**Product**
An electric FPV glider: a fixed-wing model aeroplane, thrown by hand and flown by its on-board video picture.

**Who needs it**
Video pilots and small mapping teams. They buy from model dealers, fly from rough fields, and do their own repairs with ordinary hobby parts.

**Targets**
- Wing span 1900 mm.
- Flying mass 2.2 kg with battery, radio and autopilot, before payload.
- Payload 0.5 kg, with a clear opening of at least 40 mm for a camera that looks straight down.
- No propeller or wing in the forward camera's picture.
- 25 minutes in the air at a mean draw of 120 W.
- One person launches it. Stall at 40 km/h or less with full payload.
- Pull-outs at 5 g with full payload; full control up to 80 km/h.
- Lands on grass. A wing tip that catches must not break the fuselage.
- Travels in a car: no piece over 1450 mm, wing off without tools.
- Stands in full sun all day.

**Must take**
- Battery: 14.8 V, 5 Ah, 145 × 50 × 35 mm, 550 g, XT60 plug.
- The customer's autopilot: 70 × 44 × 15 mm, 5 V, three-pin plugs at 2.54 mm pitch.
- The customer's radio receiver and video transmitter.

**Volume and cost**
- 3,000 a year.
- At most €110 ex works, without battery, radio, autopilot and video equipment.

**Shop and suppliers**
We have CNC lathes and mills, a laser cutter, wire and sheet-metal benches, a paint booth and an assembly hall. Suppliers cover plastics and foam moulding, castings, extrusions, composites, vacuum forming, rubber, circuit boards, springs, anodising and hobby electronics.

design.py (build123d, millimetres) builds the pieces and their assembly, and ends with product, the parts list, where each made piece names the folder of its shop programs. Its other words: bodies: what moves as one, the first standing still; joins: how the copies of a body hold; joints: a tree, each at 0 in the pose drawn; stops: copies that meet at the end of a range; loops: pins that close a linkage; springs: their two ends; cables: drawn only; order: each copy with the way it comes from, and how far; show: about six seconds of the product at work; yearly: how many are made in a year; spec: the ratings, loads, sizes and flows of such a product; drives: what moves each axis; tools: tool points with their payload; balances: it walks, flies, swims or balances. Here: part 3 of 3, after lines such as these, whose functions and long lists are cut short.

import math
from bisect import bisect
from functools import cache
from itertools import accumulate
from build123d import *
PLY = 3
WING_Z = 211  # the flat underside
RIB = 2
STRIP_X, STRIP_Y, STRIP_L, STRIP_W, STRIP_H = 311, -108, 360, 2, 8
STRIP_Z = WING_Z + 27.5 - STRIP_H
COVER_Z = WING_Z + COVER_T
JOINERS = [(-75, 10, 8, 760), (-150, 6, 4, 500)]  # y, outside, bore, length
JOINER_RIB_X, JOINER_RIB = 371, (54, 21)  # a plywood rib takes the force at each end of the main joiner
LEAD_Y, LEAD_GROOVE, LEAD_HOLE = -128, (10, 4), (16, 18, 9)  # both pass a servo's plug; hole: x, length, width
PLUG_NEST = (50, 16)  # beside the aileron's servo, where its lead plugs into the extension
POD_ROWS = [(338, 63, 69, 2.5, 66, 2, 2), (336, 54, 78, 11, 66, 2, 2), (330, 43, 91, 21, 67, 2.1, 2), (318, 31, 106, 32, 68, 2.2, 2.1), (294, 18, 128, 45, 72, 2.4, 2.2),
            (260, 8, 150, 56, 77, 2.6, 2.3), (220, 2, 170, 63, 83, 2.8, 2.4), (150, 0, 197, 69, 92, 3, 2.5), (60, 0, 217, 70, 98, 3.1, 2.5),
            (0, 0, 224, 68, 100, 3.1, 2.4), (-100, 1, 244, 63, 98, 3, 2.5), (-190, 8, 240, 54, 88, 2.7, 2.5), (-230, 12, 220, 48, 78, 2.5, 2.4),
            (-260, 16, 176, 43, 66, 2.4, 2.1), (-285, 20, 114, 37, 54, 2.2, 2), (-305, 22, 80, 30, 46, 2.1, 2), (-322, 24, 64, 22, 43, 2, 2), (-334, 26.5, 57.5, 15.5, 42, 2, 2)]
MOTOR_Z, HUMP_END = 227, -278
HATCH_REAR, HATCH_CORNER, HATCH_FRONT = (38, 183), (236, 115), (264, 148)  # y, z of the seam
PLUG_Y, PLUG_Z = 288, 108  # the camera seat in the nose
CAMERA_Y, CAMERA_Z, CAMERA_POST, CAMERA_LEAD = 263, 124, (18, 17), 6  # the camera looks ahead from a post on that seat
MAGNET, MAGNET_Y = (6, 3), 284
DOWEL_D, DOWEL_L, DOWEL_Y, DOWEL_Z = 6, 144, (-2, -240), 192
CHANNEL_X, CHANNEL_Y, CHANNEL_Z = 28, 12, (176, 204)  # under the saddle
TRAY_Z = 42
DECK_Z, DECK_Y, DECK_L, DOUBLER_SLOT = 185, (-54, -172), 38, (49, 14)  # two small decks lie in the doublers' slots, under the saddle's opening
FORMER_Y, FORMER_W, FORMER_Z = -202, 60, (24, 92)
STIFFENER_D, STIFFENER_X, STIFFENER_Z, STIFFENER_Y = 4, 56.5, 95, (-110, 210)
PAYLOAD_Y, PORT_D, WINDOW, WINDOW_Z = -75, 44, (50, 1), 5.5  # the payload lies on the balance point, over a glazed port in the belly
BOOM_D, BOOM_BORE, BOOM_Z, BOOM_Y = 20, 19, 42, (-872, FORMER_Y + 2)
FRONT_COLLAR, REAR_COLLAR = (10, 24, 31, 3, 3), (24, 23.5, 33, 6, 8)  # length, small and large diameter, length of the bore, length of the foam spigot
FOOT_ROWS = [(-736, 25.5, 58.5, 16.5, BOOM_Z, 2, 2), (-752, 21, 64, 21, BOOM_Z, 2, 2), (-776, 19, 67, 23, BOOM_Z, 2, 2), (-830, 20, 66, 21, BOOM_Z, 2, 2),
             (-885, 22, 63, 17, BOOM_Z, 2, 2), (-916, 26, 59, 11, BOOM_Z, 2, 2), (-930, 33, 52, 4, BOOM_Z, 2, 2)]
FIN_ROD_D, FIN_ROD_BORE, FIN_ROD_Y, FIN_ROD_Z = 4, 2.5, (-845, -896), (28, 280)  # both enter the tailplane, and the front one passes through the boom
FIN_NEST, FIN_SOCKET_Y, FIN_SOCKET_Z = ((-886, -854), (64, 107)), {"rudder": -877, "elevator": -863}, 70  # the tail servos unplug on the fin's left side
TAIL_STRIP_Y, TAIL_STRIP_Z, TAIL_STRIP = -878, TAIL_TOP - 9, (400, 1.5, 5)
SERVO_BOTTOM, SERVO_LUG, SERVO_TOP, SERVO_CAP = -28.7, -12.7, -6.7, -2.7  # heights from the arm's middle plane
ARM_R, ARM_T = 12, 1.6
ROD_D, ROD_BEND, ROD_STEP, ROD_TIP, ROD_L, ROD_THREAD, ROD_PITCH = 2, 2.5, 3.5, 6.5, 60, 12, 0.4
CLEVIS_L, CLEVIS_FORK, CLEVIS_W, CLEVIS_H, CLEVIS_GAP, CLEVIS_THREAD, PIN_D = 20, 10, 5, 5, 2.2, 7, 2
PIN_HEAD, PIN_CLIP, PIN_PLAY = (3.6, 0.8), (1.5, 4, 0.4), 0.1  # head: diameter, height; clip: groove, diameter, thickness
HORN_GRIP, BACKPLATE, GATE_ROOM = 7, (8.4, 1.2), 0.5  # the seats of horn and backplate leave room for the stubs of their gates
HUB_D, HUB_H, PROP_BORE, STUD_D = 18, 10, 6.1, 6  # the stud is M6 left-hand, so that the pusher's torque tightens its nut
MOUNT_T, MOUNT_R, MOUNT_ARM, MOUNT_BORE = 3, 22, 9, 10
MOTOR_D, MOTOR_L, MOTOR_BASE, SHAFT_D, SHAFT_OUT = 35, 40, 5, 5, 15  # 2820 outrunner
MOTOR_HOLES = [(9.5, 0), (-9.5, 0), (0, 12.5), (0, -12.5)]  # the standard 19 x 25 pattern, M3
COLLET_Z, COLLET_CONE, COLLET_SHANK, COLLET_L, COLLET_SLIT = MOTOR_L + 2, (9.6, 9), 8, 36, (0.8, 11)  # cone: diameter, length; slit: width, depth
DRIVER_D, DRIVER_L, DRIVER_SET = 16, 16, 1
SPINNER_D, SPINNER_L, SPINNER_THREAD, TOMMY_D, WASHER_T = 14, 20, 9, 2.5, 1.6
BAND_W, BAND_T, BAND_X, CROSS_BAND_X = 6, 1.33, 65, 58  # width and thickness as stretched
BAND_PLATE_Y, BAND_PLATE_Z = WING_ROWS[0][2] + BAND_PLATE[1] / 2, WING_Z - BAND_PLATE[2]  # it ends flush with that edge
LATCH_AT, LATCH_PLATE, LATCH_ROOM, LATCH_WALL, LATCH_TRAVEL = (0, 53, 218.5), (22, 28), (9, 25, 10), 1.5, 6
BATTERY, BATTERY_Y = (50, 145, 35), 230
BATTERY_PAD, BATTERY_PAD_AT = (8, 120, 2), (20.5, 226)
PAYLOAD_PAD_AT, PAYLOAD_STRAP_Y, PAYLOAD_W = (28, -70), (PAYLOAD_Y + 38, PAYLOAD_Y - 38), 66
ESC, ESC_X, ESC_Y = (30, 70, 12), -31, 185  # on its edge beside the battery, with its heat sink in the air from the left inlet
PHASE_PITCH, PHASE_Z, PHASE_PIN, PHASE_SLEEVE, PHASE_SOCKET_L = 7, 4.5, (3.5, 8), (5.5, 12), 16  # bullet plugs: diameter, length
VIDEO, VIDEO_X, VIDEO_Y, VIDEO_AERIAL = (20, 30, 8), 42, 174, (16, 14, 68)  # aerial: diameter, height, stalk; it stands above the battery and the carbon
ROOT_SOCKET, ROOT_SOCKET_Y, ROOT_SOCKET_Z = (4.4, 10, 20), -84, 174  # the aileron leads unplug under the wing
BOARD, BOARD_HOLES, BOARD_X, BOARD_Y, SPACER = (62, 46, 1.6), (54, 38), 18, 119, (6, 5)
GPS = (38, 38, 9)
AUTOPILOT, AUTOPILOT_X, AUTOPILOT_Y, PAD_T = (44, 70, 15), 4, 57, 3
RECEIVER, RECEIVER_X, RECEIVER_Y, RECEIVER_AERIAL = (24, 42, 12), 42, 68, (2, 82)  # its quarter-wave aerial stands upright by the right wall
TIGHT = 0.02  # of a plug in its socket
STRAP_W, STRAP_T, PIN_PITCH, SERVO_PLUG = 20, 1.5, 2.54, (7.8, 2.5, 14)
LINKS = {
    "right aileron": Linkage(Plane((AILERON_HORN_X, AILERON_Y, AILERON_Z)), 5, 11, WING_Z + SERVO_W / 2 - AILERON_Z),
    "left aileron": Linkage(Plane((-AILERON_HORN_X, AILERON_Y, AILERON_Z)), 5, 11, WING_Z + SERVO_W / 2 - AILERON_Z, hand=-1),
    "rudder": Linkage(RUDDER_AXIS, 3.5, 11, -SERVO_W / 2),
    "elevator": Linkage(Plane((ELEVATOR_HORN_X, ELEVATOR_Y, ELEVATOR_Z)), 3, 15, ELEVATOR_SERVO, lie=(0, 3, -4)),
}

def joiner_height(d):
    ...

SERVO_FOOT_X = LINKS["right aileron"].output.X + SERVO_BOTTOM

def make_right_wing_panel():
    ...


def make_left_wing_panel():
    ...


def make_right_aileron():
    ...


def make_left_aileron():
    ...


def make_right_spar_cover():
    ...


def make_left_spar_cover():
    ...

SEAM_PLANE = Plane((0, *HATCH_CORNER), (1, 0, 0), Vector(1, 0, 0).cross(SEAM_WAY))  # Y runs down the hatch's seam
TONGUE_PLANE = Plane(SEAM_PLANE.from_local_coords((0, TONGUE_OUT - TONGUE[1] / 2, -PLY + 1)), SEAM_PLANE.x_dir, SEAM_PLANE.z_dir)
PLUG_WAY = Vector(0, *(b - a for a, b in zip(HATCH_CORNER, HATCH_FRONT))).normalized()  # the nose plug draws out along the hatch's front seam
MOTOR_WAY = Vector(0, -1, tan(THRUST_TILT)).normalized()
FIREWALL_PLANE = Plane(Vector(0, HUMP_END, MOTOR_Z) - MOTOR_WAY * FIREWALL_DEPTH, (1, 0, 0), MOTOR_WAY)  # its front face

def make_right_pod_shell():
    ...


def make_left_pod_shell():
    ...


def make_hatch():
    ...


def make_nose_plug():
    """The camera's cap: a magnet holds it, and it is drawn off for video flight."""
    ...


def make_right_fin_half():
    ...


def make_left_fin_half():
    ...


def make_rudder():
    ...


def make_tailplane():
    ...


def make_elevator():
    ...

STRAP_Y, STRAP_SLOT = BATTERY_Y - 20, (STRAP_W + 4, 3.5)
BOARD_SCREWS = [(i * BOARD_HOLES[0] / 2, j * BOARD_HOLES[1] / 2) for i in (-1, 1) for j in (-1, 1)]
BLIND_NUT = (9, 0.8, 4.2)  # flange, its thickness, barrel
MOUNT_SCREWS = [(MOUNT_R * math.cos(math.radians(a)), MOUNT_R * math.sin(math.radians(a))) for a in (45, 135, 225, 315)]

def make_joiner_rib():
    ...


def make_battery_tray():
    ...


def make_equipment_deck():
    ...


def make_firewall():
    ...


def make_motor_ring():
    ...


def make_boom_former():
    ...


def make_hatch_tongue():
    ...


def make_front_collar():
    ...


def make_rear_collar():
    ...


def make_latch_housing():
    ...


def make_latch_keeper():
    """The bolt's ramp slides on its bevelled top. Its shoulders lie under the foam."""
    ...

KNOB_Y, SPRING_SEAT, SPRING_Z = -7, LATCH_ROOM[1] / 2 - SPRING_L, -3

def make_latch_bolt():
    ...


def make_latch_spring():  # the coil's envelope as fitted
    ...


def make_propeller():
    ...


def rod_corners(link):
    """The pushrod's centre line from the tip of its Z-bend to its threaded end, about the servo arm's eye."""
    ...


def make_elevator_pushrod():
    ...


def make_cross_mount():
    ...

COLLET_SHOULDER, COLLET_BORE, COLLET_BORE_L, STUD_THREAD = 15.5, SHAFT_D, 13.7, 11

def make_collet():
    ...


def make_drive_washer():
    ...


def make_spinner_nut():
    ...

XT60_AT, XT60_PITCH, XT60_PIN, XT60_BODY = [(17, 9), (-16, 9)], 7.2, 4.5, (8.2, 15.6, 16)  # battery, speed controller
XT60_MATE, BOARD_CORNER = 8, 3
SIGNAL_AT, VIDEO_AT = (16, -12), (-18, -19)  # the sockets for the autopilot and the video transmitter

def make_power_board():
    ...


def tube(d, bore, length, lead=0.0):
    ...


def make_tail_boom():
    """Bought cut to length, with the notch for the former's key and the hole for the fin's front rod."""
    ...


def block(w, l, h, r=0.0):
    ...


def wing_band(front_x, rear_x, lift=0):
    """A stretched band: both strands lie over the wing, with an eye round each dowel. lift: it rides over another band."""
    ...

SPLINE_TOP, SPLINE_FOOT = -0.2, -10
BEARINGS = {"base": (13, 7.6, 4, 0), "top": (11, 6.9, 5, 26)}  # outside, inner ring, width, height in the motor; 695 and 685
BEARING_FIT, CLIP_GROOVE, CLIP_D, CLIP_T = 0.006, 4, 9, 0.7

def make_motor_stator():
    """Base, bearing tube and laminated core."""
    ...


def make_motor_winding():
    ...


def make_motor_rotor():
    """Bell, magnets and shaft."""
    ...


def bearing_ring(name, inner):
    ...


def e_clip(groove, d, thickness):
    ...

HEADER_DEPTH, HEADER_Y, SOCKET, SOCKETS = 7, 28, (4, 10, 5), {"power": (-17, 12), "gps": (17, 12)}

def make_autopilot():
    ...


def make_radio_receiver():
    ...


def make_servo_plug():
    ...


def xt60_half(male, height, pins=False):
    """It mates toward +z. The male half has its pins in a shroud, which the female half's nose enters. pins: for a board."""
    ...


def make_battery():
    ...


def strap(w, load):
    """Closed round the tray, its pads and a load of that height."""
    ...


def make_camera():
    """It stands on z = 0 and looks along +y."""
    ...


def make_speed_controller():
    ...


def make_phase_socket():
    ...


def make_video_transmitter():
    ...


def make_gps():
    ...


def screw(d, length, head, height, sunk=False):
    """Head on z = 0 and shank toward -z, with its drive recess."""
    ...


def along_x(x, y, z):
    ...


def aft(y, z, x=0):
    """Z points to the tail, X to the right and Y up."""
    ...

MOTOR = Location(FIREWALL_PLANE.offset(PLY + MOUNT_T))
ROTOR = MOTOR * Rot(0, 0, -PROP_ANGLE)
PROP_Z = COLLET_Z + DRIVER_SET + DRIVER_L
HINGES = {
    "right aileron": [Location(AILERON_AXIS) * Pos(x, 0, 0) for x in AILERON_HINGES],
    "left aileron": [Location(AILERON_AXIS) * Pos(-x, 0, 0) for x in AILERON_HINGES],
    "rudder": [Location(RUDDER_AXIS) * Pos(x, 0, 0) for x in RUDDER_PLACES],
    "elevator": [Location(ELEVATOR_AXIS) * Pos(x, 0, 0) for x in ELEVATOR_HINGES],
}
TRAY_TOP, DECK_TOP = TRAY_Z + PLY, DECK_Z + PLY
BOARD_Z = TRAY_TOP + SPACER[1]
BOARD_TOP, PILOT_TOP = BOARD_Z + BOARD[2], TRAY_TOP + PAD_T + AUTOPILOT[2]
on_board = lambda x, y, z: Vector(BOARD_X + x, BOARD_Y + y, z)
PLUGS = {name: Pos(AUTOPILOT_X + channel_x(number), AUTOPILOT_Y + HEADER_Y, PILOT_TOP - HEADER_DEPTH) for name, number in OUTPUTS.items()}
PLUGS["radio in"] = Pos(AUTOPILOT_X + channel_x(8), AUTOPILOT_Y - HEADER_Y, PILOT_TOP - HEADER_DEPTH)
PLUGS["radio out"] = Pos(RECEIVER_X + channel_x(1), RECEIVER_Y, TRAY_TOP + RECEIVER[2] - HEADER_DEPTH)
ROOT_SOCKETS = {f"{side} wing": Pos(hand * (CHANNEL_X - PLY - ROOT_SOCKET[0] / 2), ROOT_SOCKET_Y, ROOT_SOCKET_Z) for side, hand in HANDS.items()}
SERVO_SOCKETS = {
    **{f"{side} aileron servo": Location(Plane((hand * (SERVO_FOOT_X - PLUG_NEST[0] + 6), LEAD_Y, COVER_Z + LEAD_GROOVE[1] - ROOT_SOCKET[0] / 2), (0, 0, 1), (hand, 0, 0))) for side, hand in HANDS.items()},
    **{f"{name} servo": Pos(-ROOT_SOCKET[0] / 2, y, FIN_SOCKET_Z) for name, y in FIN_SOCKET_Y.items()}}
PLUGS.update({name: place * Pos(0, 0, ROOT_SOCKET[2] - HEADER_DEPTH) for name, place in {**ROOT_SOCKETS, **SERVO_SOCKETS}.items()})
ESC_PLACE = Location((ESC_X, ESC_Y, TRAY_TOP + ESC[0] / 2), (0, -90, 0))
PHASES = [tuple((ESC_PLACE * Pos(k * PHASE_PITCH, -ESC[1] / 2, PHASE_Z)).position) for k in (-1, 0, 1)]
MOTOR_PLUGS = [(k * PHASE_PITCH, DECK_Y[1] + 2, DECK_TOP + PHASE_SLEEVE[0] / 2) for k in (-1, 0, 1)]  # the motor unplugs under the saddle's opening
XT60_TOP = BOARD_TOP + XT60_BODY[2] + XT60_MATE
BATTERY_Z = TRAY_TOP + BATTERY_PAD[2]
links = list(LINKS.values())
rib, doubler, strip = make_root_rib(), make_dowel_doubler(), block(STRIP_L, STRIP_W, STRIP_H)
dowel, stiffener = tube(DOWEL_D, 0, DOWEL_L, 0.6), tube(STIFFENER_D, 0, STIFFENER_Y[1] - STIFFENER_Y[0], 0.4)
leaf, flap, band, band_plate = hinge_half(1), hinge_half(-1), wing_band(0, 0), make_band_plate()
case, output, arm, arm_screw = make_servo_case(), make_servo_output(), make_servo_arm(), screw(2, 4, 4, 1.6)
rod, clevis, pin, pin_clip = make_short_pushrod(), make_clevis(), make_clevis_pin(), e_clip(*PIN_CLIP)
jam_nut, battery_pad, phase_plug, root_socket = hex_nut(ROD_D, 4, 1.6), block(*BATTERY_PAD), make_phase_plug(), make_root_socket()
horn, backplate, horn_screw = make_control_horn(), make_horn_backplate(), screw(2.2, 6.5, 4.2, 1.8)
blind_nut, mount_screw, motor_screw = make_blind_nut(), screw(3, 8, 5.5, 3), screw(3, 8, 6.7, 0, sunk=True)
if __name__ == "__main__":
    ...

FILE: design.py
    spacer, board_screw, payload_strap, phase_socket = tube(SPACER[0], 3.2, SPACER[1]), screw(3, 12, 5.6, 2.4), strap(PAYLOAD_W, 0), make_phase_socket()
    servo_plug, signal_plug = make_servo_plug(), block(SOCKET[0] + TIGHT, SOCKET[1] + TIGHT, SOCKET[2] + 2)
    deck, joiner_rib, magnet = make_equipment_deck(), make_joiner_rib(), tube(MAGNET[0], 0, MAGNET[1])
    fin_rod = tube(FIN_ROD_D, FIN_ROD_BORE, FIN_ROD_Z[1] - FIN_ROD_Z[0], 0.4)
    assembly = Compound(children=[
        Location() * make_right_pod_shell(),  # Right pod shell-1
        Location() * make_left_pod_shell(),  # Left pod shell-1
        Location() * make_hatch(),  # Hatch-1

        Location() * make_nose_plug(),  # Nose plug-1
        *[Pos(0, MAGNET_Y, z) * magnet for z in (PLUG_Z - MAGNET[1], PLUG_Z)],  # Plug magnet
        Location(TONGUE_PLANE) * make_hatch_tongue(),  # Hatch tongue-1
        Pos(LATCH_AT) * make_latch_housing(),  # Latch housing-1
        Pos(LATCH_AT) * make_latch_bolt(),  # Latch bolt-1
        Pos(LATCH_AT) * aft(LATCH_ROOM[1] / 2, SPRING_Z) * make_latch_spring(),  # Latch spring-1
        aft(HATCH_REAR[0] - 0.3, 0) * make_latch_keeper(),  # Latch keeper-1
        Pos(0, 0, TRAY_Z) * make_battery_tray(),  # Battery tray-1
        Pos(0, PAYLOAD_Y, WINDOW_Z) * tube(WINDOW[0], 0, WINDOW[1]),  # Belly window-1
        *[Pos(0, y, DECK_Z) * deck for y in DECK_Y],  # Equipment deck
        *[along_x(x, 0, 0) * doubler for x in (CHANNEL_X - PLY, -CHANNEL_X)],  # Dowel doubler
        *[along_x(-DOWEL_L / 2, y, DOWEL_Z) * dowel for y in DOWEL_Y],  # Wing dowel
        *[aft(STIFFENER_Y[1], STIFFENER_Z, side * STIFFENER_X) * stiffener for side in (1, -1)],  # Pod stiffener
        Location(FIREWALL_PLANE) * make_firewall(),  # Firewall-1
        aft(HUMP_END, MOTOR_Z) * make_motor_ring(),  # Motor ring-1
        aft(FORMER_Y, BOOM_Z) * make_boom_former(),  # Boom former-1
        aft(BOOM_Y[1], BOOM_Z) * make_tail_boom(),  # Tail boom-1
        aft(POD_ROWS[-1][0] - FRONT_COLLAR[0], BOOM_Z) * Rot(180, 0, 0) * make_front_collar(),  # Front collar-1
        aft(FOOT_ROWS[0][0] + REAR_COLLAR[0], BOOM_Z) * make_rear_collar(),  # Rear collar-1
        Location() * make_right_fin_half(),  # Right fin half-1
        Location() * make_left_fin_half(),  # Left fin half-1
        *[Pos(0, y, FIN_ROD_Z[0]) * fin_rod for y in FIN_ROD_Y],  # Fin rod
        Location() * make_rudder(),  # Rudder-1
        Location() * make_tailplane(),  # Tailplane-1
        Pos(0, TAIL_STRIP_Y, TAIL_STRIP_Z) * block(*TAIL_STRIP),  # Tailplane strip-1
        Location() * make_elevator(),  # Elevator-1
        Location() * make_right_wing_panel(),  # Right wing panel-1
        Location() * make_left_wing_panel(),  # Left wing panel-1
        Location() * make_right_spar_cover(),  # Right spar cover-1
        Location() * make_left_spar_cover(),  # Left spar cover-1
        Location() * make_right_aileron(),  # Right aileron-1
        Location() * make_left_aileron(),  # Left aileron-1
        *[along_x(x, 0, WING_Z) * rib for x in (0, -RIB)],  # Root rib
        *[along_x(x, JOINERS[0][0], COVER_Z) * joiner_rib for x in (JOINER_RIB_X, -JOINER_RIB_X - PLY)],  # Joiner rib
        *[Pos(side * BAND_X, BAND_PLATE_Y, BAND_PLATE_Z) * band_plate for side in (1, -1)],  # Band plate
        *[Pos(side * (STRIP_X + STRIP_L / 2), STRIP_Y, STRIP_Z) * strip for side in (1, -1)],  # Wing strip
        along_x(-JOINERS[0][3] / 2, JOINERS[0][0], joiner_height(JOINERS[0][1])) * tube(*JOINERS[0][1:], 0.5),  # Main joiner-1
        along_x(-JOINERS[1][3] / 2, JOINERS[1][0], joiner_height(JOINERS[1][1])) * tube(*JOINERS[1][1:], 0.5),  # Rear joiner-1
        *[Pos(side * BAND_X, 0, 0) * band for side in (1, -1)],  # Straight band
        Location() * wing_band(CROSS_BAND_X, -CROSS_BAND_X),  # Lower cross band-1
        Location() * wing_band(-CROSS_BAND_X, CROSS_BAND_X, 2 * BAND_T),  # Upper cross band-1
        *[place * leaf for places in HINGES.values() for place in places],  # Hinge leaf
        *[place * flap for places in HINGES.values() for place in places],  # Hinge flap
        *[Location(link.case) * case for link in links],  # Servo case
        *[Location(link.arm) * output for link in links],  # Servo output
        *[Location(link.arm) * arm for link in links],  # Servo arm
        *[Location(link.arm.offset(ARM_T / 2)) * arm_screw for link in links],  # Arm screw
        *[Location(link.rod) * rod for link in links[:3]],  # Short pushrod
        Location(LINKS["elevator"].rod) * make_elevator_pushrod(),  # Elevator pushrod-1
        *[Location(link.clevis) * clevis for link in links],  # Clevis
        *[Location(Plane(link.pin - link.way * CLEVIS_L, link.axis, -link.way)) * jam_nut for link in links],  # Jam nut
        *[Location(link.clevis.offset(-CLEVIS_W / 2)) * pin for link in links],  # Clevis pin
        *[Location(link.clevis.offset(CLEVIS_W / 2 + PIN_PLAY)) * pin_clip for link in links],  # Pin clip
        *[Location(link.horn) * horn for link in links],  # Control horn
        *[Location(link.horn.offset(HORN_GRIP)) * backplate for link in links],  # Horn backplate
        *[Location(link.horn.offset(HORN_GRIP + BACKPLATE[1])) * horn_screw for link in links],  # Horn screw
        *[Location(FIREWALL_PLANE) * Pos(x, y, 0) * blind_nut for x, y in MOUNT_SCREWS],  # Blind nut
        *[Pos(on_board(x, y, TRAY_Z)) * blind_nut for x, y in BOARD_SCREWS],  # Blind nut
        MOTOR * Pos(0, 0, -MOUNT_T) * make_cross_mount(),  # Cross mount-1
        *[MOTOR * Pos(x, y, 0) * mount_screw for x, y in MOUNT_SCREWS],  # Mount screw
        *[MOTOR * Location((x, y, -MOUNT_T), (180, 0, 0)) * motor_screw for x, y in MOTOR_HOLES],  # Motor screw
        MOTOR * make_motor_stator(),  # Motor stator-1
        MOTOR * make_motor_winding(),  # Motor winding-1
        ROTOR * make_motor_rotor(),  # Motor rotor-1
        MOTOR * bearing_ring("base", False),  # Base bearing outer ring-1
        ROTOR * bearing_ring("base", True),  # Base bearing inner ring-1
        MOTOR * Pos(0, 0, BEARINGS["top"][3]) * bearing_ring("top", False),  # Top bearing outer ring-1
        ROTOR * Pos(0, 0, BEARINGS["top"][3]) * bearing_ring("top", True),  # Top bearing inner ring-1
        ROTOR * Pos(0, 0, -CLIP_T) * e_clip(CLIP_GROOVE, CLIP_D, CLIP_T),  # Shaft clip-1
        ROTOR * Pos(0, 0, COLLET_Z) * make_collet(),  # Collet-1
        ROTOR * Pos(0, 0, COLLET_Z + DRIVER_SET) * make_drive_washer(),  # Drive washer-1
        ROTOR * Pos(0, 0, PROP_Z) * make_propeller(),  # Propeller-1
        ROTOR * Pos(0, 0, PROP_Z + HUB_H) * tube(12, 6.4, WASHER_T),  # Propeller washer-1
        ROTOR * Pos(0, 0, PROP_Z + HUB_H + WASHER_T) * make_spinner_nut(),  # Spinner nut-1
        *[Pos(side * BATTERY_PAD_AT[0], BATTERY_PAD_AT[1], TRAY_TOP) * battery_pad for side in (1, -1)],  # Battery pad
        Pos(0, BATTERY_Y, BATTERY_Z) * make_battery(),  # Battery-1
        Pos(0, STRAP_Y, TRAY_Z) * strap(BATTERY[0], BATTERY[2]),  # Battery strap-1
        *[Pos(side * PAYLOAD_PAD_AT[0], PAYLOAD_PAD_AT[1], TRAY_TOP) * battery_pad for side in (1, -1)],  # Payload pad
        *[Pos(0, y, TRAY_Z) * payload_strap for y in PAYLOAD_STRAP_Y],  # Payload strap
        Pos(0, CAMERA_Y, CAMERA_Z) * make_camera(),  # Camera-1
        ESC_PLACE * make_speed_controller(),  # Speed controller-1
        *[aft(y, z, x) * phase_plug for x, y, z in PHASES + MOTOR_PLUGS],  # Phase plug
        *[aft(y, z, x) * Rot(180, 0, 0) * phase_socket for x, y, z in MOTOR_PLUGS],  # Phase socket
        Pos(VIDEO_X, VIDEO_Y, TRAY_TOP) * make_video_transmitter(),  # Video transmitter-1
        Pos(on_board(0, 0, BOARD_Z)) * make_power_board(),  # Power board-1
        *[Pos(on_board(x, y, TRAY_TOP)) * spacer for x, y in BOARD_SCREWS],  # Board spacer
        *[Pos(on_board(x, y, BOARD_TOP)) * board_screw for x, y in BOARD_SCREWS],  # Board screw
        Pos(on_board(*XT60_AT[0], BOARD_TOP)) * xt60_half(True, XT60_BODY[2], pins=True),  # XT60 socket-1
        Pos(on_board(*XT60_AT[0], XT60_TOP)) * Rot(0, 180, 0) * xt60_half(False, XT60_MATE),  # XT60 plug-1
        Pos(on_board(*XT60_AT[1], BOARD_TOP)) * xt60_half(False, XT60_MATE, pins=True),  # Controller socket-1
        Pos(on_board(*XT60_AT[1], XT60_TOP)) * Rot(0, 180, 0) * xt60_half(True, XT60_BODY[2]),  # Controller plug-1
        Pos(0, DECK_Y[0], DECK_TOP) * make_gps(),  # GPS receiver-1
        Pos(AUTOPILOT_X, AUTOPILOT_Y, TRAY_TOP) * block(AUTOPILOT[0] - 4, AUTOPILOT[1] - 4, PAD_T, 3),  # Damping pad-1
        Pos(AUTOPILOT_X, AUTOPILOT_Y, TRAY_TOP + PAD_T) * make_autopilot(),  # Autopilot-1
        Pos(RECEIVER_X, RECEIVER_Y, TRAY_TOP) * make_radio_receiver(),  # Radio receiver-1
        *[place * root_socket for place in ROOT_SOCKETS.values()],  # Root socket
        *[place * root_socket for place in SERVO_SOCKETS.values()],  # Servo socket
        *[place * servo_plug for place in PLUGS.values()],  # Servo plug
        *[Pos(AUTOPILOT_X + x, AUTOPILOT_Y + y, PILOT_TOP - SOCKET[2]) * signal_plug for x, y in SOCKETS.values()],  # Signal plug
    ])


# ---------------------------------------------------------------- Product

def made(name, material, finish, **more):
    return {name: {"folder": name.lower().replace(" ", "_"), "material": material, "finish": finish, **more}}


def bought(name, what, finish=None, material=None, grams=None, **more):
    given = {"finish": finish, "material": material, "grams": grams}
    return {name: {"bought": what, **{key: value for key, value in given.items() if value is not None}, **more}}


def copies(name, *numbers):
    return [f"{name}-{n}" for n in numbers or (1,)]


def thread(male, d, pitch, start, end):
    return {"male": male, "d": d, "pitch": pitch, "from": list(start), "to": list(end)}


def headings(points):
    """At each point a lead heads from the last point toward the next."""
    legs = [(Vector(b) - Vector(a)).normalized() for a, b in zip(points, points[1:])]
    return [legs[0], *((a + b).normalized() for a, b in zip(legs, legs[1:])), legs[-1]]


def cable(d, finish, *points):
    return {"d": d, "finish": finish, "through": [["airframe", [round(v, 1) for v in p], [round(v, 2) for v in way]] for p, way in zip(points, headings(points))]}


def ribbon(finishes, *points, d=1.1):
    """A flat lead: its cores lie side by side."""
    across, sides = Vector(RIGHT if abs(headings(points)[-1].Y) > 0.9 else FORE), []
    for way in reversed(headings(points)):
        across = (across - way * across.dot(way)).normalized()
        sides.insert(0, across)
    return [cable(d, finish, *(Vector(p) + side * d * (k - (len(finishes) - 1) / 2) for p, side in zip(points, sides))) for k, finish in enumerate(finishes)]


def put(*names, way=None, travel=None, **more):
    return {"put": list(names), **({"from": list(way), "travel": travel} if way is not None else {}), **more}


UP, DOWN, LEFT, RIGHT, FORE, AFT = (0, 0, 1), (0, 0, -1), (-1, 0, 0), (1, 0, 0), (0, 1, 0), (0, -1, 0)
WHITE, ORANGE, NYLON, CARBON, BAND = "#f2f1f4 plastic", "#f2601c plastic", "#e9e6dc plastic", "#1b1b1d plastic", "#b06a35 rubber"
ANODISED = "black anodised"
MOULDINGS = ("Right pod shell", "Left pod shell", "Hatch", "Nose plug", "Right wing panel", "Left wing panel", "Right spar cover", "Left spar cover",
             "Right aileron", "Left aileron", "Right fin half", "Left fin half", "Rudder", "Tailplane", "Elevator")  # EPO bead foam
SERVO = "9 g metal-gear micro servo with potentiometer, 4.8 to 6 V, 0.2 N m, 0.1 s per 60 degrees"
MOTOR_NAME = "2820 brushless outrunner motor, 850 rpm/V, 14.8 V 45 A, sensorless"
rod_thread = lambda link: [thread(True, ROD_D, ROD_PITCH, (rod_corners(link)[-1][0], 0, link.reach), (rod_corners(link)[-1][0] - ROD_THREAD, 0, link.reach))]

pieces = {}
for entry in (
    *(made(name, "foam", WHITE) for name in MOULDINGS),
    *(made(name, "plywood", "plywood") for name in ("Battery tray", "Equipment deck", "Dowel doubler", "Firewall", "Boom former", "Hatch tongue", "Joiner rib", "Band plate")),
    made("Root rib", "plywood", "walnut"),
    made("Motor ring", "plywood", "teak"),
    *(made(name, "ASA", ORANGE) for name in ("Front collar", "Rear collar", "Latch housing", "Latch bolt")),
    made("Latch keeper", "ASA", WHITE),
    made("Latch spring", "stainless steel 304", "stainless steel"),
    made("Control horn", "PA6", NYLON),
    made("Horn backplate", "PA6", NYLON),
    made("Clevis", "PA6", NYLON, threads=[thread(False, ROD_D, ROD_PITCH, (-CLEVIS_L, 0, 0), (-CLEVIS_FORK, 0, 0))]),
    made("Short pushrod", "stainless spring steel 301", "stainless steel", threads=rod_thread(LINKS["rudder"])),
    made("Elevator pushrod", "stainless spring steel 301", "stainless steel", threads=rod_thread(LINKS["elevator"])),
    made("Propeller", "PA6-GF30", "#2a2a2a plastic"),
    made("Cross mount", "aluminium 6061-T6", ANODISED),
    made("Collet", "aluminium 6061-T6", "aluminium", threads=[thread(True, STUD_D, 1, (0, 0, COLLET_L), (0, 0, COLLET_L - STUD_THREAD))]),
    made("Drive washer", "aluminium 6061-T6", ANODISED),
    made("Spinner nut", "aluminium 6061-T6", ANODISED, threads=[thread(False, STUD_D, 1, (0, 0, 0), (0, 0, SPINNER_THREAD))]),
    made("Power board", "FR4", "green plastic"),
    bought("Tail boom", "roll-wrapped carbon tube 20 x 19 x 672, notched and cross-drilled", CARBON, "carbon fibre", 32),
    bought("Main joiner", "carbon tube 10 x 8 x 760", CARBON, "carbon fibre", 33),
    bought("Rear joiner", "carbon tube 6 x 4 x 500", CARBON, "carbon fibre", 12),
    bought("Wing strip", "pultruded carbon strip 2 x 8 x 360", "#3a3a3c plastic", "carbon fibre", 9),
    bought("Tailplane strip", "pultruded carbon strip 1.5 x 5 x 400", CARBON, "carbon fibre", 4.6),
    bought("Wing dowel", "pultruded carbon rod 6 x 144", CARBON, "carbon fibre", 6.3),
    bought("Pod stiffener", "pultruded carbon rod 4 x 320", CARBON, "carbon fibre", 6.2),
    bought("Fin rod", "carbon tube 4 x 2.5 x 252", CARBON, "carbon fibre", 3),
    bought("Plug magnet", "MAGNET 6x3"),
    bought("Belly window", "clear polycarbonate disc 50 x 1", "clear", "PC", 2.4),
    *(bought(name, "rubber wing band 140 x 9 x 2", BAND, "rubber", 4.7) for name in ("Straight band", "Lower cross band", "Upper cross band")),
    *(bought(name, "pinned nylon hinge 12 x 20", NYLON, "PA6", 0.15) for name in ("Hinge leaf", "Hinge flap")),
    bought("Servo case", SERVO, "#1d2350 plastic", "ABS", 8.3),
    bought("Servo output", SERVO, "brass", "brass", 0.7, threads=[thread(False, 2, 0.4, (0, 0, SPLINE_TOP), (0, 0, SPLINE_TOP - 5))]),
    bought("Servo arm", "single servo arm, 21-tooth spline", NYLON, "PA6", 0.2),
    bought("Arm screw", "ISO7045 M2x4"),
    bought("Clevis pin", "grooved clevis pin 2 x 5", "stainless steel", "stainless steel 304", 0.2),
    bought("Jam nut", "ISO4032 M2"),
    bought("Pin clip", "DIN6799 1.5"),
    bought("Horn screw", "TAPPING 2.2x6.5"),
    bought("Blind nut", "pronged blind nut M3", "zinc steel", "steel", 0.5, threads=[thread(False, 3, 0.5, (0, 0, -BLIND_NUT[1]), (0, 0, PLY - 0.3))]),
    bought("Mount screw", "ISO4762 M3x8", "blackened steel"),
    bought("Motor screw", "ISO10642 M3x8", "blackened steel"),
    bought("Motor stator", MOTOR_NAME, ANODISED, "steel", 52, threads=[thread(False, 3, 0.5, (x, y, 0), (x, y, MOTOR_BASE)) for x, y in MOTOR_HOLES]),
    bought("Motor winding", MOTOR_NAME, "copper", "copper", 28),
    bought("Motor rotor", MOTOR_NAME, "#1c1c1e paint", "steel", 58),
    *(bought(f"Base bearing {ring} ring", "BEARING 695") for ring in ("outer", "inner")),
    *(bought(f"Top bearing {ring} ring", "BEARING 685") for ring in ("outer", "inner")),
    bought("Shaft clip", "DIN6799 4"),
    bought("Propeller washer", "ISO7089 M6", "blackened steel"),
    bought("Battery", "lithium polymer battery 4S 14.8 V 5 Ah 74 Wh, with balance lead and XT60 plug", "#24479c plastic", "PVC", 550),
    *(bought(name, "self-adhesive hook-and-loop tape 8 x 120, both halves", "black fabric", "fabric", 0.8) for name in ("Battery pad", "Payload pad")),
    *(bought(name, "hook-and-loop strap 20 x 250", "black fabric", "fabric", 4) for name in ("Battery strap", "Payload strap")),
    bought("Camera", "FPV camera 14 x 14, 5 to 24 V 1 W, with 2.1 mm lens", "black plastic", "ABS", 5),
    bought("Speed controller", "brushless speed controller 45 A, 14.8 V, with 5.5 V 3 A servo regulator and low-voltage cut-off", "#202024 plastic", "PVC", 48),
    bought("Phase plug", "3.5 mm bullet plug 60 A with its sleeve", "black rubber", "brass", 1),
    bought("Phase socket", "3.5 mm bullet socket 60 A with its sleeve", "black rubber", "brass", 1),
    bought("Video transmitter", "video transmitter 5.8 GHz, 7 to 24 V 3 W, with camera output and stalk aerial", "#8a8d92 paint", "ABS", 16),
    bought("Autopilot", "autopilot 5 V with gyros, accelerometers, barometer and 8 servo outputs", "#34303a plastic", "ABS", 32),
    bought("Damping pad", "double-sided foam pad 3 mm", "#303030 plastic", "foam", 1),
    bought("GPS receiver", "satellite receiver with compass, 5 V", "#c9b59a plastic", "ABS", 17),
    bought("Radio receiver", "radio receiver 868 MHz, 8 channels, 5 V, with failsafe and whip aerial", "#d8a520 plastic", "ABS", 14),
    bought("Board spacer", "nylon spacer 6 x 3.2 x 5", NYLON, "PA6", 0.1),
    bought("Board screw", "ISO7045 M3x12"),
    bought("XT60 socket", "XT60-M male board connector 60 A", "#f0c419 plastic", "PA6", 3.5),
    bought("XT60 plug", "XT60-F female cable connector 60 A", "#f0c419 plastic", "PA6", 3.5),
    bought("Controller socket", "XT60-F female board connector 60 A", "#f0c419 plastic", "PA6", 3.5),
    bought("Controller plug", "XT60-M male cable connector 60 A", "#f0c419 plastic", "PA6", 3.5),
    bought("Servo plug", "keyed three-pin servo plug, 2.54 mm pitch", "black plastic", "PA6", 0.4),
    *(bought(name, "keyed three-pin socket of a servo extension lead, 2.54 mm pitch", "black plastic", "PA6", 0.6) for name in ("Root socket", "Servo socket")),
    bought("Signal plug", "keyed six-pin plug, 1.25 mm pitch", "white plastic", "PA6", 0.2),
):
    pieces.update(entry)

# Each surface: its moulding, what carries its servo, what carries its hinges, its pushrod, and its throw in degrees
SURFACES = {
    "right aileron": ("Right aileron-1", "Right wing panel-1", "Right wing panel-1", "Short pushrod-1", 20),
    "left aileron": ("Left aileron-1", "Left wing panel-1", "Left wing panel-1", "Short pushrod-2", 20),
    "rudder": ("Rudder-1", "Left fin half-1", "Left fin half-1", "Short pushrod-3", 25),
    "elevator": ("Elevator-1", "Left fin half-1", "Tailplane-1", "Elevator pushrod-1", 20),
}
SERVO_TORQUE, SERVO_SPEED = 0.2, 600  # at stall, of which half is taken as rated; unloaded
bodies = {"airframe": [], "latch": ["Latch bolt-1"], "nose plug": ["Nose plug-1", "Plug magnet-2"],
          "propeller": ["Motor rotor-1", "Base bearing inner ring-1", "Top bearing inner ring-1", "Shaft clip-1", "Collet-1", "Drive washer-1", "Propeller-1", "Propeller washer-1", "Spinner nut-1"]}
joints = [{"name": "propeller", "type": "hinge", "on": "airframe", "moves": "propeller", "at": list((MOTOR * Pos(0, 0, MOTOR_L / 2)).position), "axis": list(-MOTOR_WAY)},
          {"name": "latch", "type": "slide", "on": "airframe", "moves": "latch", "at": list(LATCH_AT), "axis": list(FORE), "range": [0, LATCH_TRAVEL]},
          {"name": "nose plug", "type": "slide", "on": "airframe", "moves": "nose plug", "at": [0, MAGNET_Y, PLUG_Z], "axis": list(PLUG_WAY), "range": [0, 60], "loose": True}]
# Each surface is driven by its servo through arm, pushrod and horn: its ratings are the servo's, times the linkage's ratio at neutral
drives = [{"joint": "propeller", "by": ["Motor stator-1", "Motor rotor-1"], "rated": 0.35, "peak": 0.5, "speed": 60000}]
SERVO_PLUGS = {name: f"Servo plug-{n}" for n, name in enumerate(PLUGS, 1)}
loops, joins, groups, fitting, first = [], [], {}, {}, 1
for n, (name, link) in enumerate(LINKS.items(), 1):
    surface, servo_seat, hinge_seat, rod_name, throw = SURFACES[name]
    numbers = range(first, first + len(HINGES[name]))
    first += len(HINGES[name])
    leaves, flaps, axis, inward = copies("Hinge leaf", *numbers), copies("Hinge flap", *numbers), list(link.hinge.x_dir), link.hinge.z_dir
    bodies[name] = [surface, f"Control horn-{n}", f"Horn backplate-{n}", f"Horn screw-{n}", *flaps]
    bodies[f"{name} servo"] = [f"Servo output-{n}", f"Servo arm-{n}", f"Arm screw-{n}"]
    bodies[f"{name} pushrod"] = [rod_name, f"Jam nut-{n}", f"Clevis-{n}", f"Clevis pin-{n}", f"Pin clip-{n}"]
    joints += [{"name": name, "type": "hinge", "on": "airframe", "moves": name, "at": list(HINGES[name][1].position), "axis": axis, "range": [-throw, throw]},
               {"name": f"{name} servo", "type": "hinge", "on": "airframe", "moves": f"{name} servo", "at": list(link.output), "axis": axis},
               {"name": f"{name} pushrod", "type": "hinge", "on": f"{name} servo", "moves": f"{name} pushrod", "at": list(link.eye), "axis": axis}]
    loops.append({"between": [f"{name} pushrod", name], "at": list(link.pin), "axis": axis})
    gain = (link.pin - link.hinge.origin).cross(link.way).dot(link.axis) / (link.eye - link.output).cross(link.way).dot(link.axis)
    drives.append({"joint": name, "by": [f"Servo case-{n}", f"Servo output-{n}"], "rated": round(SERVO_TORQUE / 2 * gain, 2), "peak": round(SERVO_TORQUE * gain, 2), "speed": round(SERVO_SPEED / gain)})
    joins += [[f"Servo case-{n}", servo_seat, "glue"], [f"Servo arm-{n}", f"Servo output-{n}", "press"], [f"Control horn-{n}", surface, "glue"],
              *([leaf_name, hinge_seat, "glue"] for leaf_name in leaves), *([flap_name, surface, "glue"] for flap_name in flaps)]
    groups[name] = [
        {"group": f"{name} drive", "steps": [put(rod_name), put(f"Servo arm-{n}", along=rod_name), *(put(f"{part}-{n}", way=link.way, travel=12) for part in ("Jam nut", "Clevis")),
                                             put(f"Servo case-{n}", f"Servo output-{n}", way=-link.axis, travel=15), put(f"Arm screw-{n}", way=link.axis, travel=10)]},
        {"group": f"{name} surface", "steps": [put(surface), put(f"Control horn-{n}", way=-inward, travel=20), put(f"Horn backplate-{n}", way=inward, travel=10),
                                               put(f"Horn screw-{n}", way=inward, travel=12)]}]
    plug_way = Plane(SERVO_SOCKETS[f"{name} servo"]).z_dir
    fitting[name] = {"hinges": [put(a, b, way=AFT, travel=25) for a, b in zip(leaves, flaps)],
                     "drive": [put(f"@{name} drive", way=link.axis if name == "elevator" else -inward, travel=40), put(SERVO_PLUGS[f"{name} servo"], way=plug_way, travel=HEADER_DEPTH + 1)],
                     "surface": [put(f"@{name} surface", way=AFT, travel=40), put(f"Clevis pin-{n}", way=-link.axis, travel=9), put(f"Pin clip-{n}", way=-link.way, travel=5)]}

SHELLS, FINS, FOUR = ("Right pod shell-1", "Left pod shell-1"), ("Right fin half-1", "Left fin half-1"), (1, 2, 3, 4)
BANDS = {"Straight band-1": "Right", "Straight band-2": "Left", "Lower cross band-1": "Right", "Upper cross band-1": "Left"}
CONTROLLER_PLUGS, MOTOR_LEAD_PLUGS, PHASE_SOCKETS = copies("Phase plug", 1, 2, 3), copies("Phase plug", 4, 5, 6), copies("Phase socket", 1, 2, 3)
FIREWALL_NUTS, TRAY_NUTS, DECKS, FIN_RODS = copies("Blind nut", *FOUR), copies("Blind nut", 5, 6, 7, 8), copies("Equipment deck", 1, 2), copies("Fin rod", 1, 2)
PADS, PAYLOAD_STRAPS, TAIL_SOCKETS = [*copies("Battery pad", 1, 2), *copies("Payload pad", 1, 2)], copies("Payload strap", 1, 2), copies("Servo socket", 3, 4)
PLUG_SEATS = {"radio out": "Radio receiver-1", **{name: f"Root socket-{n}" for n, name in enumerate(ROOT_SOCKETS, 1)}, **{name: f"Servo socket-{n}" for n, name in enumerate(SERVO_SOCKETS, 1)}}
glued = lambda name, *others: [[name, other, "glue"] for other in others]
for n, side in enumerate(("Right", "Left"), 1):
    joins += glued(f"{side} wing panel-1", f"{side} spar cover-1", f"Root rib-{n}", f"Joiner rib-{n}", f"Wing strip-{n}", f"Servo socket-{n}") + glued(f"{side} spar cover-1", f"Joiner rib-{n}")
    joins += glued(f"Band plate-{n}", f"{side} wing panel-1", f"{side} spar cover-1")
    joins += glued(f"{side} pod shell-1", f"Dowel doubler-{n}", f"Pod stiffener-{n}", "Battery tray-1", "Firewall-1", "Boom former-1", "Latch keeper-1",
                   "Tail boom-1", "Motor ring-1", "Belly window-1", "Plug magnet-1", "Camera-1")
    joins += glued(f"Dowel doubler-{n}", *copies("Wing dowel", 1, 2), *DECKS, "Firewall-1", f"Root socket-{n}") + glued(f"{side} fin half-1", "Tail boom-1", *FIN_RODS, "Tailplane-1")
    joins.append([f"Signal plug-{n}", "Autopilot-1", "press"])
for name in ("XT60", "Controller"):
    joins += [[f"{name} socket-1", "Power board-1", "solder"], [f"{name} plug-1", f"{name} socket-1", "press"]]
joins += [[*SHELLS, "glue"], [*FINS, "glue"], *glued("Tail boom-1", "Boom former-1", "Front collar-1", "Rear collar-1", FIN_RODS[0]), *glued("Tailplane-1", "Tailplane strip-1", *FIN_RODS),
          *glued("Right fin half-1", *TAIL_SOCKETS), *glued("Hatch-1", "Hatch tongue-1", "Latch housing-1"), *glued("Nose plug-1", "Plug magnet-2"),
          *glued("Battery tray-1", "Speed controller-1", "Video transmitter-1", "Damping pad-1", "Radio receiver-1", *PADS, *TRAY_NUTS), *glued("Damping pad-1", "Autopilot-1"),
          *glued(DECKS[0], "GPS receiver-1"), *glued(DECKS[1], *PHASE_SOCKETS), *glued("Firewall-1", *FIREWALL_NUTS),
          *([name, held, "tie"] for name, side in BANDS.items() for held in (*copies("Wing dowel", 1, 2), f"{side} wing panel-1")),
          ["Battery strap-1", "Battery-1", "tie"], *([name, "Battery tray-1", "tie"] for name in ("Battery strap-1", *PAYLOAD_STRAPS)),
          *([plug, PLUG_SEATS.get(name, "Autopilot-1"), "press"] for name, plug in SERVO_PLUGS.items()),
          *([plug, "Speed controller-1", "press"] for plug in CONTROLLER_PLUGS), *([plug, socket, "press"] for plug, socket in zip(MOTOR_LEAD_PLUGS, PHASE_SOCKETS)),
          *([f"Motor screw-{n}", "Motor stator-1", "glue"] for n in FOUR), *([f"Mount screw-{n}", f"Blind nut-{n}", "glue"] for n in FOUR),  # thread locker
          *([f"{name} bearing {ring} ring-1", seat, "press"] for name in ("Base", "Top") for ring, seat in (("outer", "Motor stator-1"), ("inner", "Motor rotor-1"))),  # the shaft is a push fit
          ["Collet-1", "Motor rotor-1", "clamp"]]  # shut by the drive washer's cone, not by a screw across its slit


def wing_half(n, side):
    name = f"{side.lower()} aileron"
    return [*groups[name], {"group": f"{side.lower()} wing", "steps": [
        put(f"{side} wing panel-1"), put(f"Wing strip-{n}", way=UP, travel=20), put(f"Joiner rib-{n}", f"Servo socket-{n}", way=DOWN, travel=30), put(f"{side} spar cover-1", way=DOWN, travel=50),
        put(f"Band plate-{n}", way=DOWN, travel=10), put(f"Root rib-{n}", way=LEFT if n == 1 else RIGHT, travel=20), *fitting[name]["hinges"], *fitting[name]["drive"], *fitting[name]["surface"]]}]


def through_hatch(name, x=0, y=0):
    """It is lowered through the hatch's opening, moved over its place by -x and -y, and set down."""
    return put(name, path=[[0, 0, 24], [x, y, 0], [0, 0, 150]])


# Each extension lead comes with its socket, and is laid at that socket's step, before the shell, fin half or cover is glued over it.
# The tail's two hang out of the boom, and are drawn forward to the hatch when the boom is in. Servos, motor and equipment plug in afterwards.
order = [
    {"group": "tray", "steps": [put("Battery tray-1"), put(*TRAY_NUTS, way=DOWN, travel=10), put(*PADS, way=UP, travel=30), *(put(name, in_place="wound") for name in PAYLOAD_STRAPS)]},
    {"group": "board", "steps": [put("Power board-1"), put("XT60 socket-1", "Controller socket-1", way=UP, travel=10)]},

    {"group": "motor frame", "steps": [put("Firewall-1"), put(*FIREWALL_NUTS, way=-MOTOR_WAY, travel=10), put("Dowel doubler-1", way=RIGHT, travel=10), put(*DECKS, way=LEFT, travel=10),
                                       put("Dowel doubler-2", way=LEFT, travel=10), put("Root socket-1", way=LEFT, travel=10), put("Root socket-2", way=RIGHT, travel=10),
                                       put("GPS receiver-1", *PHASE_SOCKETS, way=UP, travel=30)]},
    {"group": "left shell", "steps": [put("Left pod shell-1"), put("Pod stiffener-2", way=RIGHT, travel=60)]},
    put("Right pod shell-1"),
    put("Pod stiffener-1", "Latch keeper-1", "Belly window-1", "Boom former-1", way=LEFT, travel=60),
    *(put(f"@{name}", way=LEFT, travel=110) for name in ("tray", "motor frame")),
    put("@left shell", way=LEFT, travel=90),
    put(*copies("Wing dowel", 1, 2), way=RIGHT, travel=150),
    put("Motor ring-1", way=AFT, travel=20),
    put("Plug magnet-1", "Camera-1", way=UP, travel=40),
    *groups["rudder"], *groups["elevator"],
    {"group": "tailplane", "steps": [put("Tailplane-1"), put("Tailplane strip-1", way=DOWN, travel=15), *fitting["elevator"]["hinges"]]},
    {"group": "boom", "steps": [put("Tail boom-1"), put(FIN_RODS[0], way=UP, travel=30)]},
    {"group": "tail", "steps": [put("Right fin half-1"), put("@boom", way=LEFT, travel=30), put(FIN_RODS[1], *TAIL_SOCKETS, way=LEFT, travel=20), put("Left fin half-1", way=LEFT, travel=30),
                                *fitting["rudder"]["hinges"], *fitting["rudder"]["drive"], *fitting["rudder"]["surface"],
                                *fitting["elevator"]["drive"], put("@tailplane", way=UP, travel=30), *fitting["elevator"]["surface"],
                                put("Rear collar-1", way=FORE, travel=550), put("Front collar-1", way=FORE, travel=160)]},
    put("@tail", way=AFT, travel=160),
    # The motor is bought whole, with its bearings and clip; its parts stand here as its maker fits them
    # The rotor is pressed in while the base's bore is still open for the anvil under the top bearing. The base bearing follows under a sleeve on both its rings.
    {"group": "motor", "steps": [put("Motor stator-1", "Motor winding-1"), put("Top bearing outer ring-1", "Top bearing inner ring-1", way=MOTOR_WAY, travel=10),
                                 put("Motor rotor-1", way=MOTOR_WAY, travel=45), put("Base bearing outer ring-1", "Base bearing inner ring-1", way=-MOTOR_WAY, travel=10),
                                 put("Shaft clip-1", way=-Plane(ROTOR).x_dir, travel=10),
                                 put("Cross mount-1", way=-MOTOR_WAY, travel=10), put(*copies("Motor screw", *FOUR), way=-MOTOR_WAY, travel=12)]},
    put("@motor", way=MOTOR_WAY, travel=50),
    put(*copies("Mount screw", *FOUR), way=MOTOR_WAY, travel=45),
    put(*MOTOR_LEAD_PLUGS, way=AFT, travel=10),
    *(put(name, way=MOTOR_WAY, travel=40) for name in ("Collet-1", "Drive washer-1", "Propeller-1", "Propeller washer-1", "Spinner nut-1")),
    through_hatch("Speed controller-1", x=10), put(*CONTROLLER_PLUGS, way=AFT, travel=12),
    through_hatch("Video transmitter-1", x=-14), through_hatch("Radio receiver-1", x=-20),
    through_hatch("Damping pad-1", y=24), through_hatch("Autopilot-1", y=24),
    put(*copies("Board spacer", *FOUR), way=UP, travel=150), through_hatch("@board", x=-6), put(*copies("Board screw", *FOUR), way=UP, travel=150),
    *(put(plug, way=UP, travel=12) for name, plug in SERVO_PLUGS.items() if name not in {**ROOT_SOCKETS, **SERVO_SOCKETS}),
    put(*copies("Signal plug", 1, 2), "Controller plug-1", way=UP, travel=12),
    *wing_half(1, "Right"), *wing_half(2, "Left"),
    {"group": "wing", "steps": [put("@right wing"), put("Main joiner-1", "Rear joiner-1", way=LEFT, travel=390), put("@left wing", way=LEFT, travel=390)]},
    put(*(SERVO_PLUGS[name] for name in ROOT_SOCKETS), way=UP, travel=40),
    put("@wing", way=UP, travel=90),
    *(put(name, in_place="wound") for name in ("Lower cross band-1", "Upper cross band-1", "Straight band-1", "Straight band-2")),
    put("Battery-1", path=[[0, -80, 17], [0, 0, 160]], turn={"at": [0, BATTERY_Y + BATTERY[1] / 2, BATTERY_Z + BATTERY[2]], "axis": list(LEFT), "angle": 12}),
    put("Battery strap-1", in_place="wound"),
    put("XT60 plug-1", way=UP, travel=12),
    {"group": "nose plug", "steps": [put("Nose plug-1"), put("Plug magnet-2", way=DOWN, travel=10)]},
    put("@nose plug", way=PLUG_WAY, travel=60),
    {"group": "hatch", "steps": [put("Hatch-1"), put("Hatch tongue-1", way=-SEAM_PLANE.z_dir, travel=10)]},
    put("@hatch", way=(0, -0.5, 0.87), travel=80, turn={"at": [0, *HATCH_FRONT], "axis": list(LEFT), "angle": 25}),
    # The latch is glued in on the shut hatch, so that its bolt lines up with the keeper.
    put("Latch bolt-1", path=[[0, LATCH_TRAVEL + 1, 0], [0, 0, 20]]),
    put("Latch spring-1", way=UP, travel=15),
    put("Latch housing-1", way=UP, travel=15),
]

# Rails and leads
#   14.8 V, 45 A: battery -> XT60 -> 70 A fuse and shunts on the power board -> XT60 -> speed controller -> three phase extensions -> bullet plugs under the wing -> motor (sensorless, no brake).
#   5.5 V, 3 A: the speed controller's regulator -> throttle lead -> the autopilot's output rail -> four extensions -> a plug beside each servo (0.6 A each at stall; each reads its own potentiometer).
#   5 V, 1 A, on its own 1.5 A fuse: the power board's converter -> six-core lead, with the current and voltage readings -> autopilot -> radio receiver and satellite receiver.
#   14.8 V, 0.3 A, on its own 0.75 A time-lag fuse and filtered: power board -> video transmitter -> three-core lead -> camera, whose signal comes back by that lead.
#   The battery has no protection of its own: the 70 A fuse guards it against a short, the speed controller's cut-off against deep discharge.
#   There is no stop button: the pilot or the failsafe cuts the throttle, and the battery's plug cuts all.
# The leads are taped along the walls, and leave the way from the hatch to the payload's place free.
RED, BLACK = "red rubber", "black rubber"
SERVO_LEAD = ("#5a3218 rubber", RED, "#e8861c rubber")  # ground, plus, signal


def into(plug, straight=6):
    """The last points of a lead that ends in a servo plug."""
    return [(PLUGS[plug] * Pos(0, 0, SERVO_PLUG[2] + out)).position for out in (straight, 0)]


def aileron_leads(side):
    """The servo's own lead; the wing's extension, with slack enough to lift the wing and unplug it; the pod's extension."""
    link, z, y = LINKS[f"{side} aileron"], COVER_Z + LEAD_GROOVE[1] / 2, ROOT_SOCKET_Y
    handed = lambda *points: [(link.hand * x, y, z) for x, y, z in points]
    wing = handed((SERVO_FOOT_X - PLUG_NEST[0] - 6, LEAD_Y, z), (60, LEAD_Y, z), (27, LEAD_Y, z), (17, LEAD_Y, WING_Z + 2), (15, LEAD_Y + 2, 196),
                  (12, -116, 176), (9, -100, 166), (7, -86, 176), (8, -83, 194), (13, y, 205), (19, y, 207))
    pod = handed((24, y + 1, 163), (43, -70, 150), (51, -30, 128), (51, 8, 111), (46, 28, 98), (38, 48, 88), (20, 74, 86))
    return [*ribbon(SERVO_LEAD, *handed((SERVO_FOOT_X, LEAD_Y, z)), *into(f"{side} aileron servo")),
            *ribbon(SERVO_LEAD, SERVO_SOCKETS[f"{side} aileron servo"].position, *wing, *into(f"{side} wing", 3)),
            *ribbon(SERVO_LEAD, ROOT_SOCKETS[f"{side} wing"].position, *pod, *into(f"{side} aileron"))]


def tail_leads(name, hand, wall_z, *own):
    """The servo's own lead, and its extension: past the fin's front rod, through the boom and along the right wall."""
    socket, x, end = SERVO_SOCKETS[f"{name} servo"].position, hand * 4, BOOM_Y[0]
    run = [(socket.X, socket.Y, 64), (x / 2, end - 5, 56), (x, end - 6, 47), (x, end + 2, BOOM_Z), (x, FIN_ROD_Y[0] + 15, BOOM_Z), (x, FORMER_Y - 13, BOOM_Z), (x, FORMER_Y + 6, BOOM_Z),
           (20, -172, wall_z - 22), (42, -140, wall_z - 4), (49, -100, wall_z), (51, 0, wall_z), (44, 40, wall_z + 2), (22, 70, wall_z + 6)]
    return [*ribbon(SERVO_LEAD, *own, *into(f"{name} servo", 3)), *ribbon(SERVO_LEAD, socket, *run, *into(name))]


def phase_leads(n, finish):
    """The extension, along the tray's left edge and up behind the payload; the motor's own lead, through the firewall's lowest slot."""
    (x, y, z), (u, v, w), k = PHASES[n], MOTOR_PLUGS[n], (n - 1) * 3.7
    front, low = v + PHASE_SOCKET_L, TRAY_TOP + 3
    extension = [(x, y - PHASE_SLEEVE[1], z), (x, y - 24, z), *((k - 44, at, low) for at in (60, 40, -90, -108)), (k - 41, -134, 64), (k - 37, -142, 100), (k - 28, -138, 140),
                 (k - 10, front + 20, 170), (u, front + 14, w - 4), (u, front, w)]
    own = [(u, v - PHASE_SLEEVE[1], w), (u, v - 24, w), (k, -222, 199), (k, DOWEL_Y[1], 201),
           *(FIREWALL_PLANE.from_local_coords((k, *at)) for at in ((-22, 0), (-21, PLY + 2), (-MOTOR_D / 2, PLY + MOUNT_T + 3)))]
    return [cable(3.5, finish, *extension), cable(3.5, finish, *own)]


def heavy_leads(n, course):
    """The pair on one XT60 plug; course gives each core's further points from its offset."""
    x, y = XT60_AT[n]
    return [cable(4, finish, on_board(x, y + d, XT60_TOP), on_board(x, y + d, XT60_TOP + 5), *course(d)) for d, finish in ((XT60_PITCH / 2, RED), (-XT60_PITCH / 2, BLACK))]


board_point = lambda at, rise: on_board(*at, BOARD_TOP + rise)
socket_point = lambda name, rise: (AUTOPILOT_X + SOCKETS[name][0], AUTOPILOT_Y + SOCKETS[name][1], PILOT_TOP + 2 + rise)
VIDEO_Z, BATTERY_END, ESC_LEADS_X, ESC_TOP = TRAY_TOP + VIDEO[2] / 2, BATTERY_Y - BATTERY[1] / 2, ESC_X - PHASE_Z, TRAY_TOP + ESC[0]
cables = [
    *aileron_leads("right"),
    *aileron_leads("left"),
    *tail_leads("rudder", 1, 76, (1.5, FIN_SOCKET_Y["rudder"], LINKS["rudder"].output.Z + SERVO_BOTTOM), (0.5, FIN_SOCKET_Y["rudder"], 104)),
    *tail_leads("elevator", -1, 81, (-3.5, -827.5, 104), (-3.5, -840, 104), (-3.5, -857, 104)),
    *(lead for n, finish in enumerate((RED, BLACK, "blue rubber")) for lead in phase_leads(n, finish)),
    *heavy_leads(0, lambda d: [(24, BOARD_Y + 6 + d, 94), (10 + d, BOARD_Y + 18, 88), (10 + d, BATTERY_END - 12, 74), (10 + d, BATTERY_END, 68)]),
    *heavy_leads(1, lambda d: [(-14, BOARD_Y + 14 + d, 91), (ESC_LEADS_X + d, ESC_Y - 26, 92), *((ESC_LEADS_X, ESC_Y + 8 + 1.5 * d, ESC_TOP + rise) for rise in (8, 0))]),
    *ribbon(SERVO_LEAD, (ESC_LEADS_X, ESC_Y - ESC[1] / 2, ESC_TOP - 2), (ESC_LEADS_X + 1, 138, 75), (-24, 108, 80), (-8, 89, 83), *into("throttle")),
    *ribbon(SERVO_LEAD, *into("radio out")[::-1], (30, 56, 78), (20, 38, 81), *into("radio in")),
    cable(3, "white rubber", board_point(SIGNAL_AT, 0), board_point(SIGNAL_AT, 14), (22, 102, 84), (-4, 90, 90), (-12, 74, 84), socket_point("power", 8), socket_point("power", 0)),
    cable(2.4, BLACK, (12, DECK_Y[0] + GPS[1] / 2, DECK_TOP + 3), (13, -26, 188), (21, -19, 168), (44, -8, 150), (52, 12, 124), (46, 32, 103), (33, 56, 90), socket_point("gps", 9), socket_point("gps", 0)),
    *ribbon((BLACK, RED), board_point(VIDEO_AT, 0), board_point(VIDEO_AT, 10), (16, 108, 68), (44, 114, 64), (52, 135, 60), (VIDEO_X + 3, VIDEO_Y - 22, VIDEO_Z + 2), (VIDEO_X + 2, VIDEO_Y - VIDEO[1] / 2, VIDEO_Z)),
    *ribbon((BLACK, RED, "yellow rubber"), (0, CAMERA_Y, CAMERA_Z), (0, CAMERA_Y, 97), (7, CAMERA_Y - 2, 91), (30, 246, 89), (41, 216, 70),
            (VIDEO_X + 4, VIDEO_Y + 24, VIDEO_Z + 3), (VIDEO_X + 4, VIDEO_Y + VIDEO[1] / 2, VIDEO_Z)),
]

product = {
    "name": "Fixed-wing FPV glider",
    "yearly": 3000,
    "pieces": pieces,
    "bodies": bodies,
    "joins": joins,
    "joints": joints,
    "loops": loops,
    "drives": drives,
    "stops": [{"joint": "latch", "at": at, "between": ["Latch bolt-1", "Latch housing-1"]} for at in (0, LATCH_TRAVEL)],
    "springs": [{"copy": "Latch spring-1", "from": ["airframe", [0, LATCH_AT[1] + LATCH_ROOM[1] / 2, LATCH_AT[2] + SPRING_Z]], "to": ["latch", [0, LATCH_AT[1] + SPRING_SEAT, LATCH_AT[2] + SPRING_Z]]}],
    "cables": cables,
    "order": order,
    "balances": True,  # it flies; it has no landing gear, and on the ground it leans on a wing tip or its tail
    "tools": [{"on": "Battery tray-1", "at": [0, PAYLOAD_Y, TRAY_TOP], "payload_kg": 0.5}],
    "show": [{"move": {"right aileron": 20, "left aileron": -20, "propeller": 540}, "seconds": 1, "steady": True},
             {"move": {"right aileron": -20, "left aileron": 20, "rudder": 25, "propeller": 1440}, "seconds": 1.2, "steady": True},
             {"move": {"right aileron": 0, "left aileron": 0, "rudder": -25, "elevator": -20, "propeller": 2700}, "seconds": 1.3, "steady": True},
             {"move": {"rudder": 0, "elevator": 20, "propeller": 4140}, "seconds": 1.3, "steady": True},
             {"move": {"elevator": 0, "propeller": 5400}, "seconds": 1.2, "steady": True}],
    "spec": {"size": [1900, 1300, None], "grams": 2200, "volts": 14.8, "watts": 120, "run_hours": 0.42, "use": "outdoor"},
}
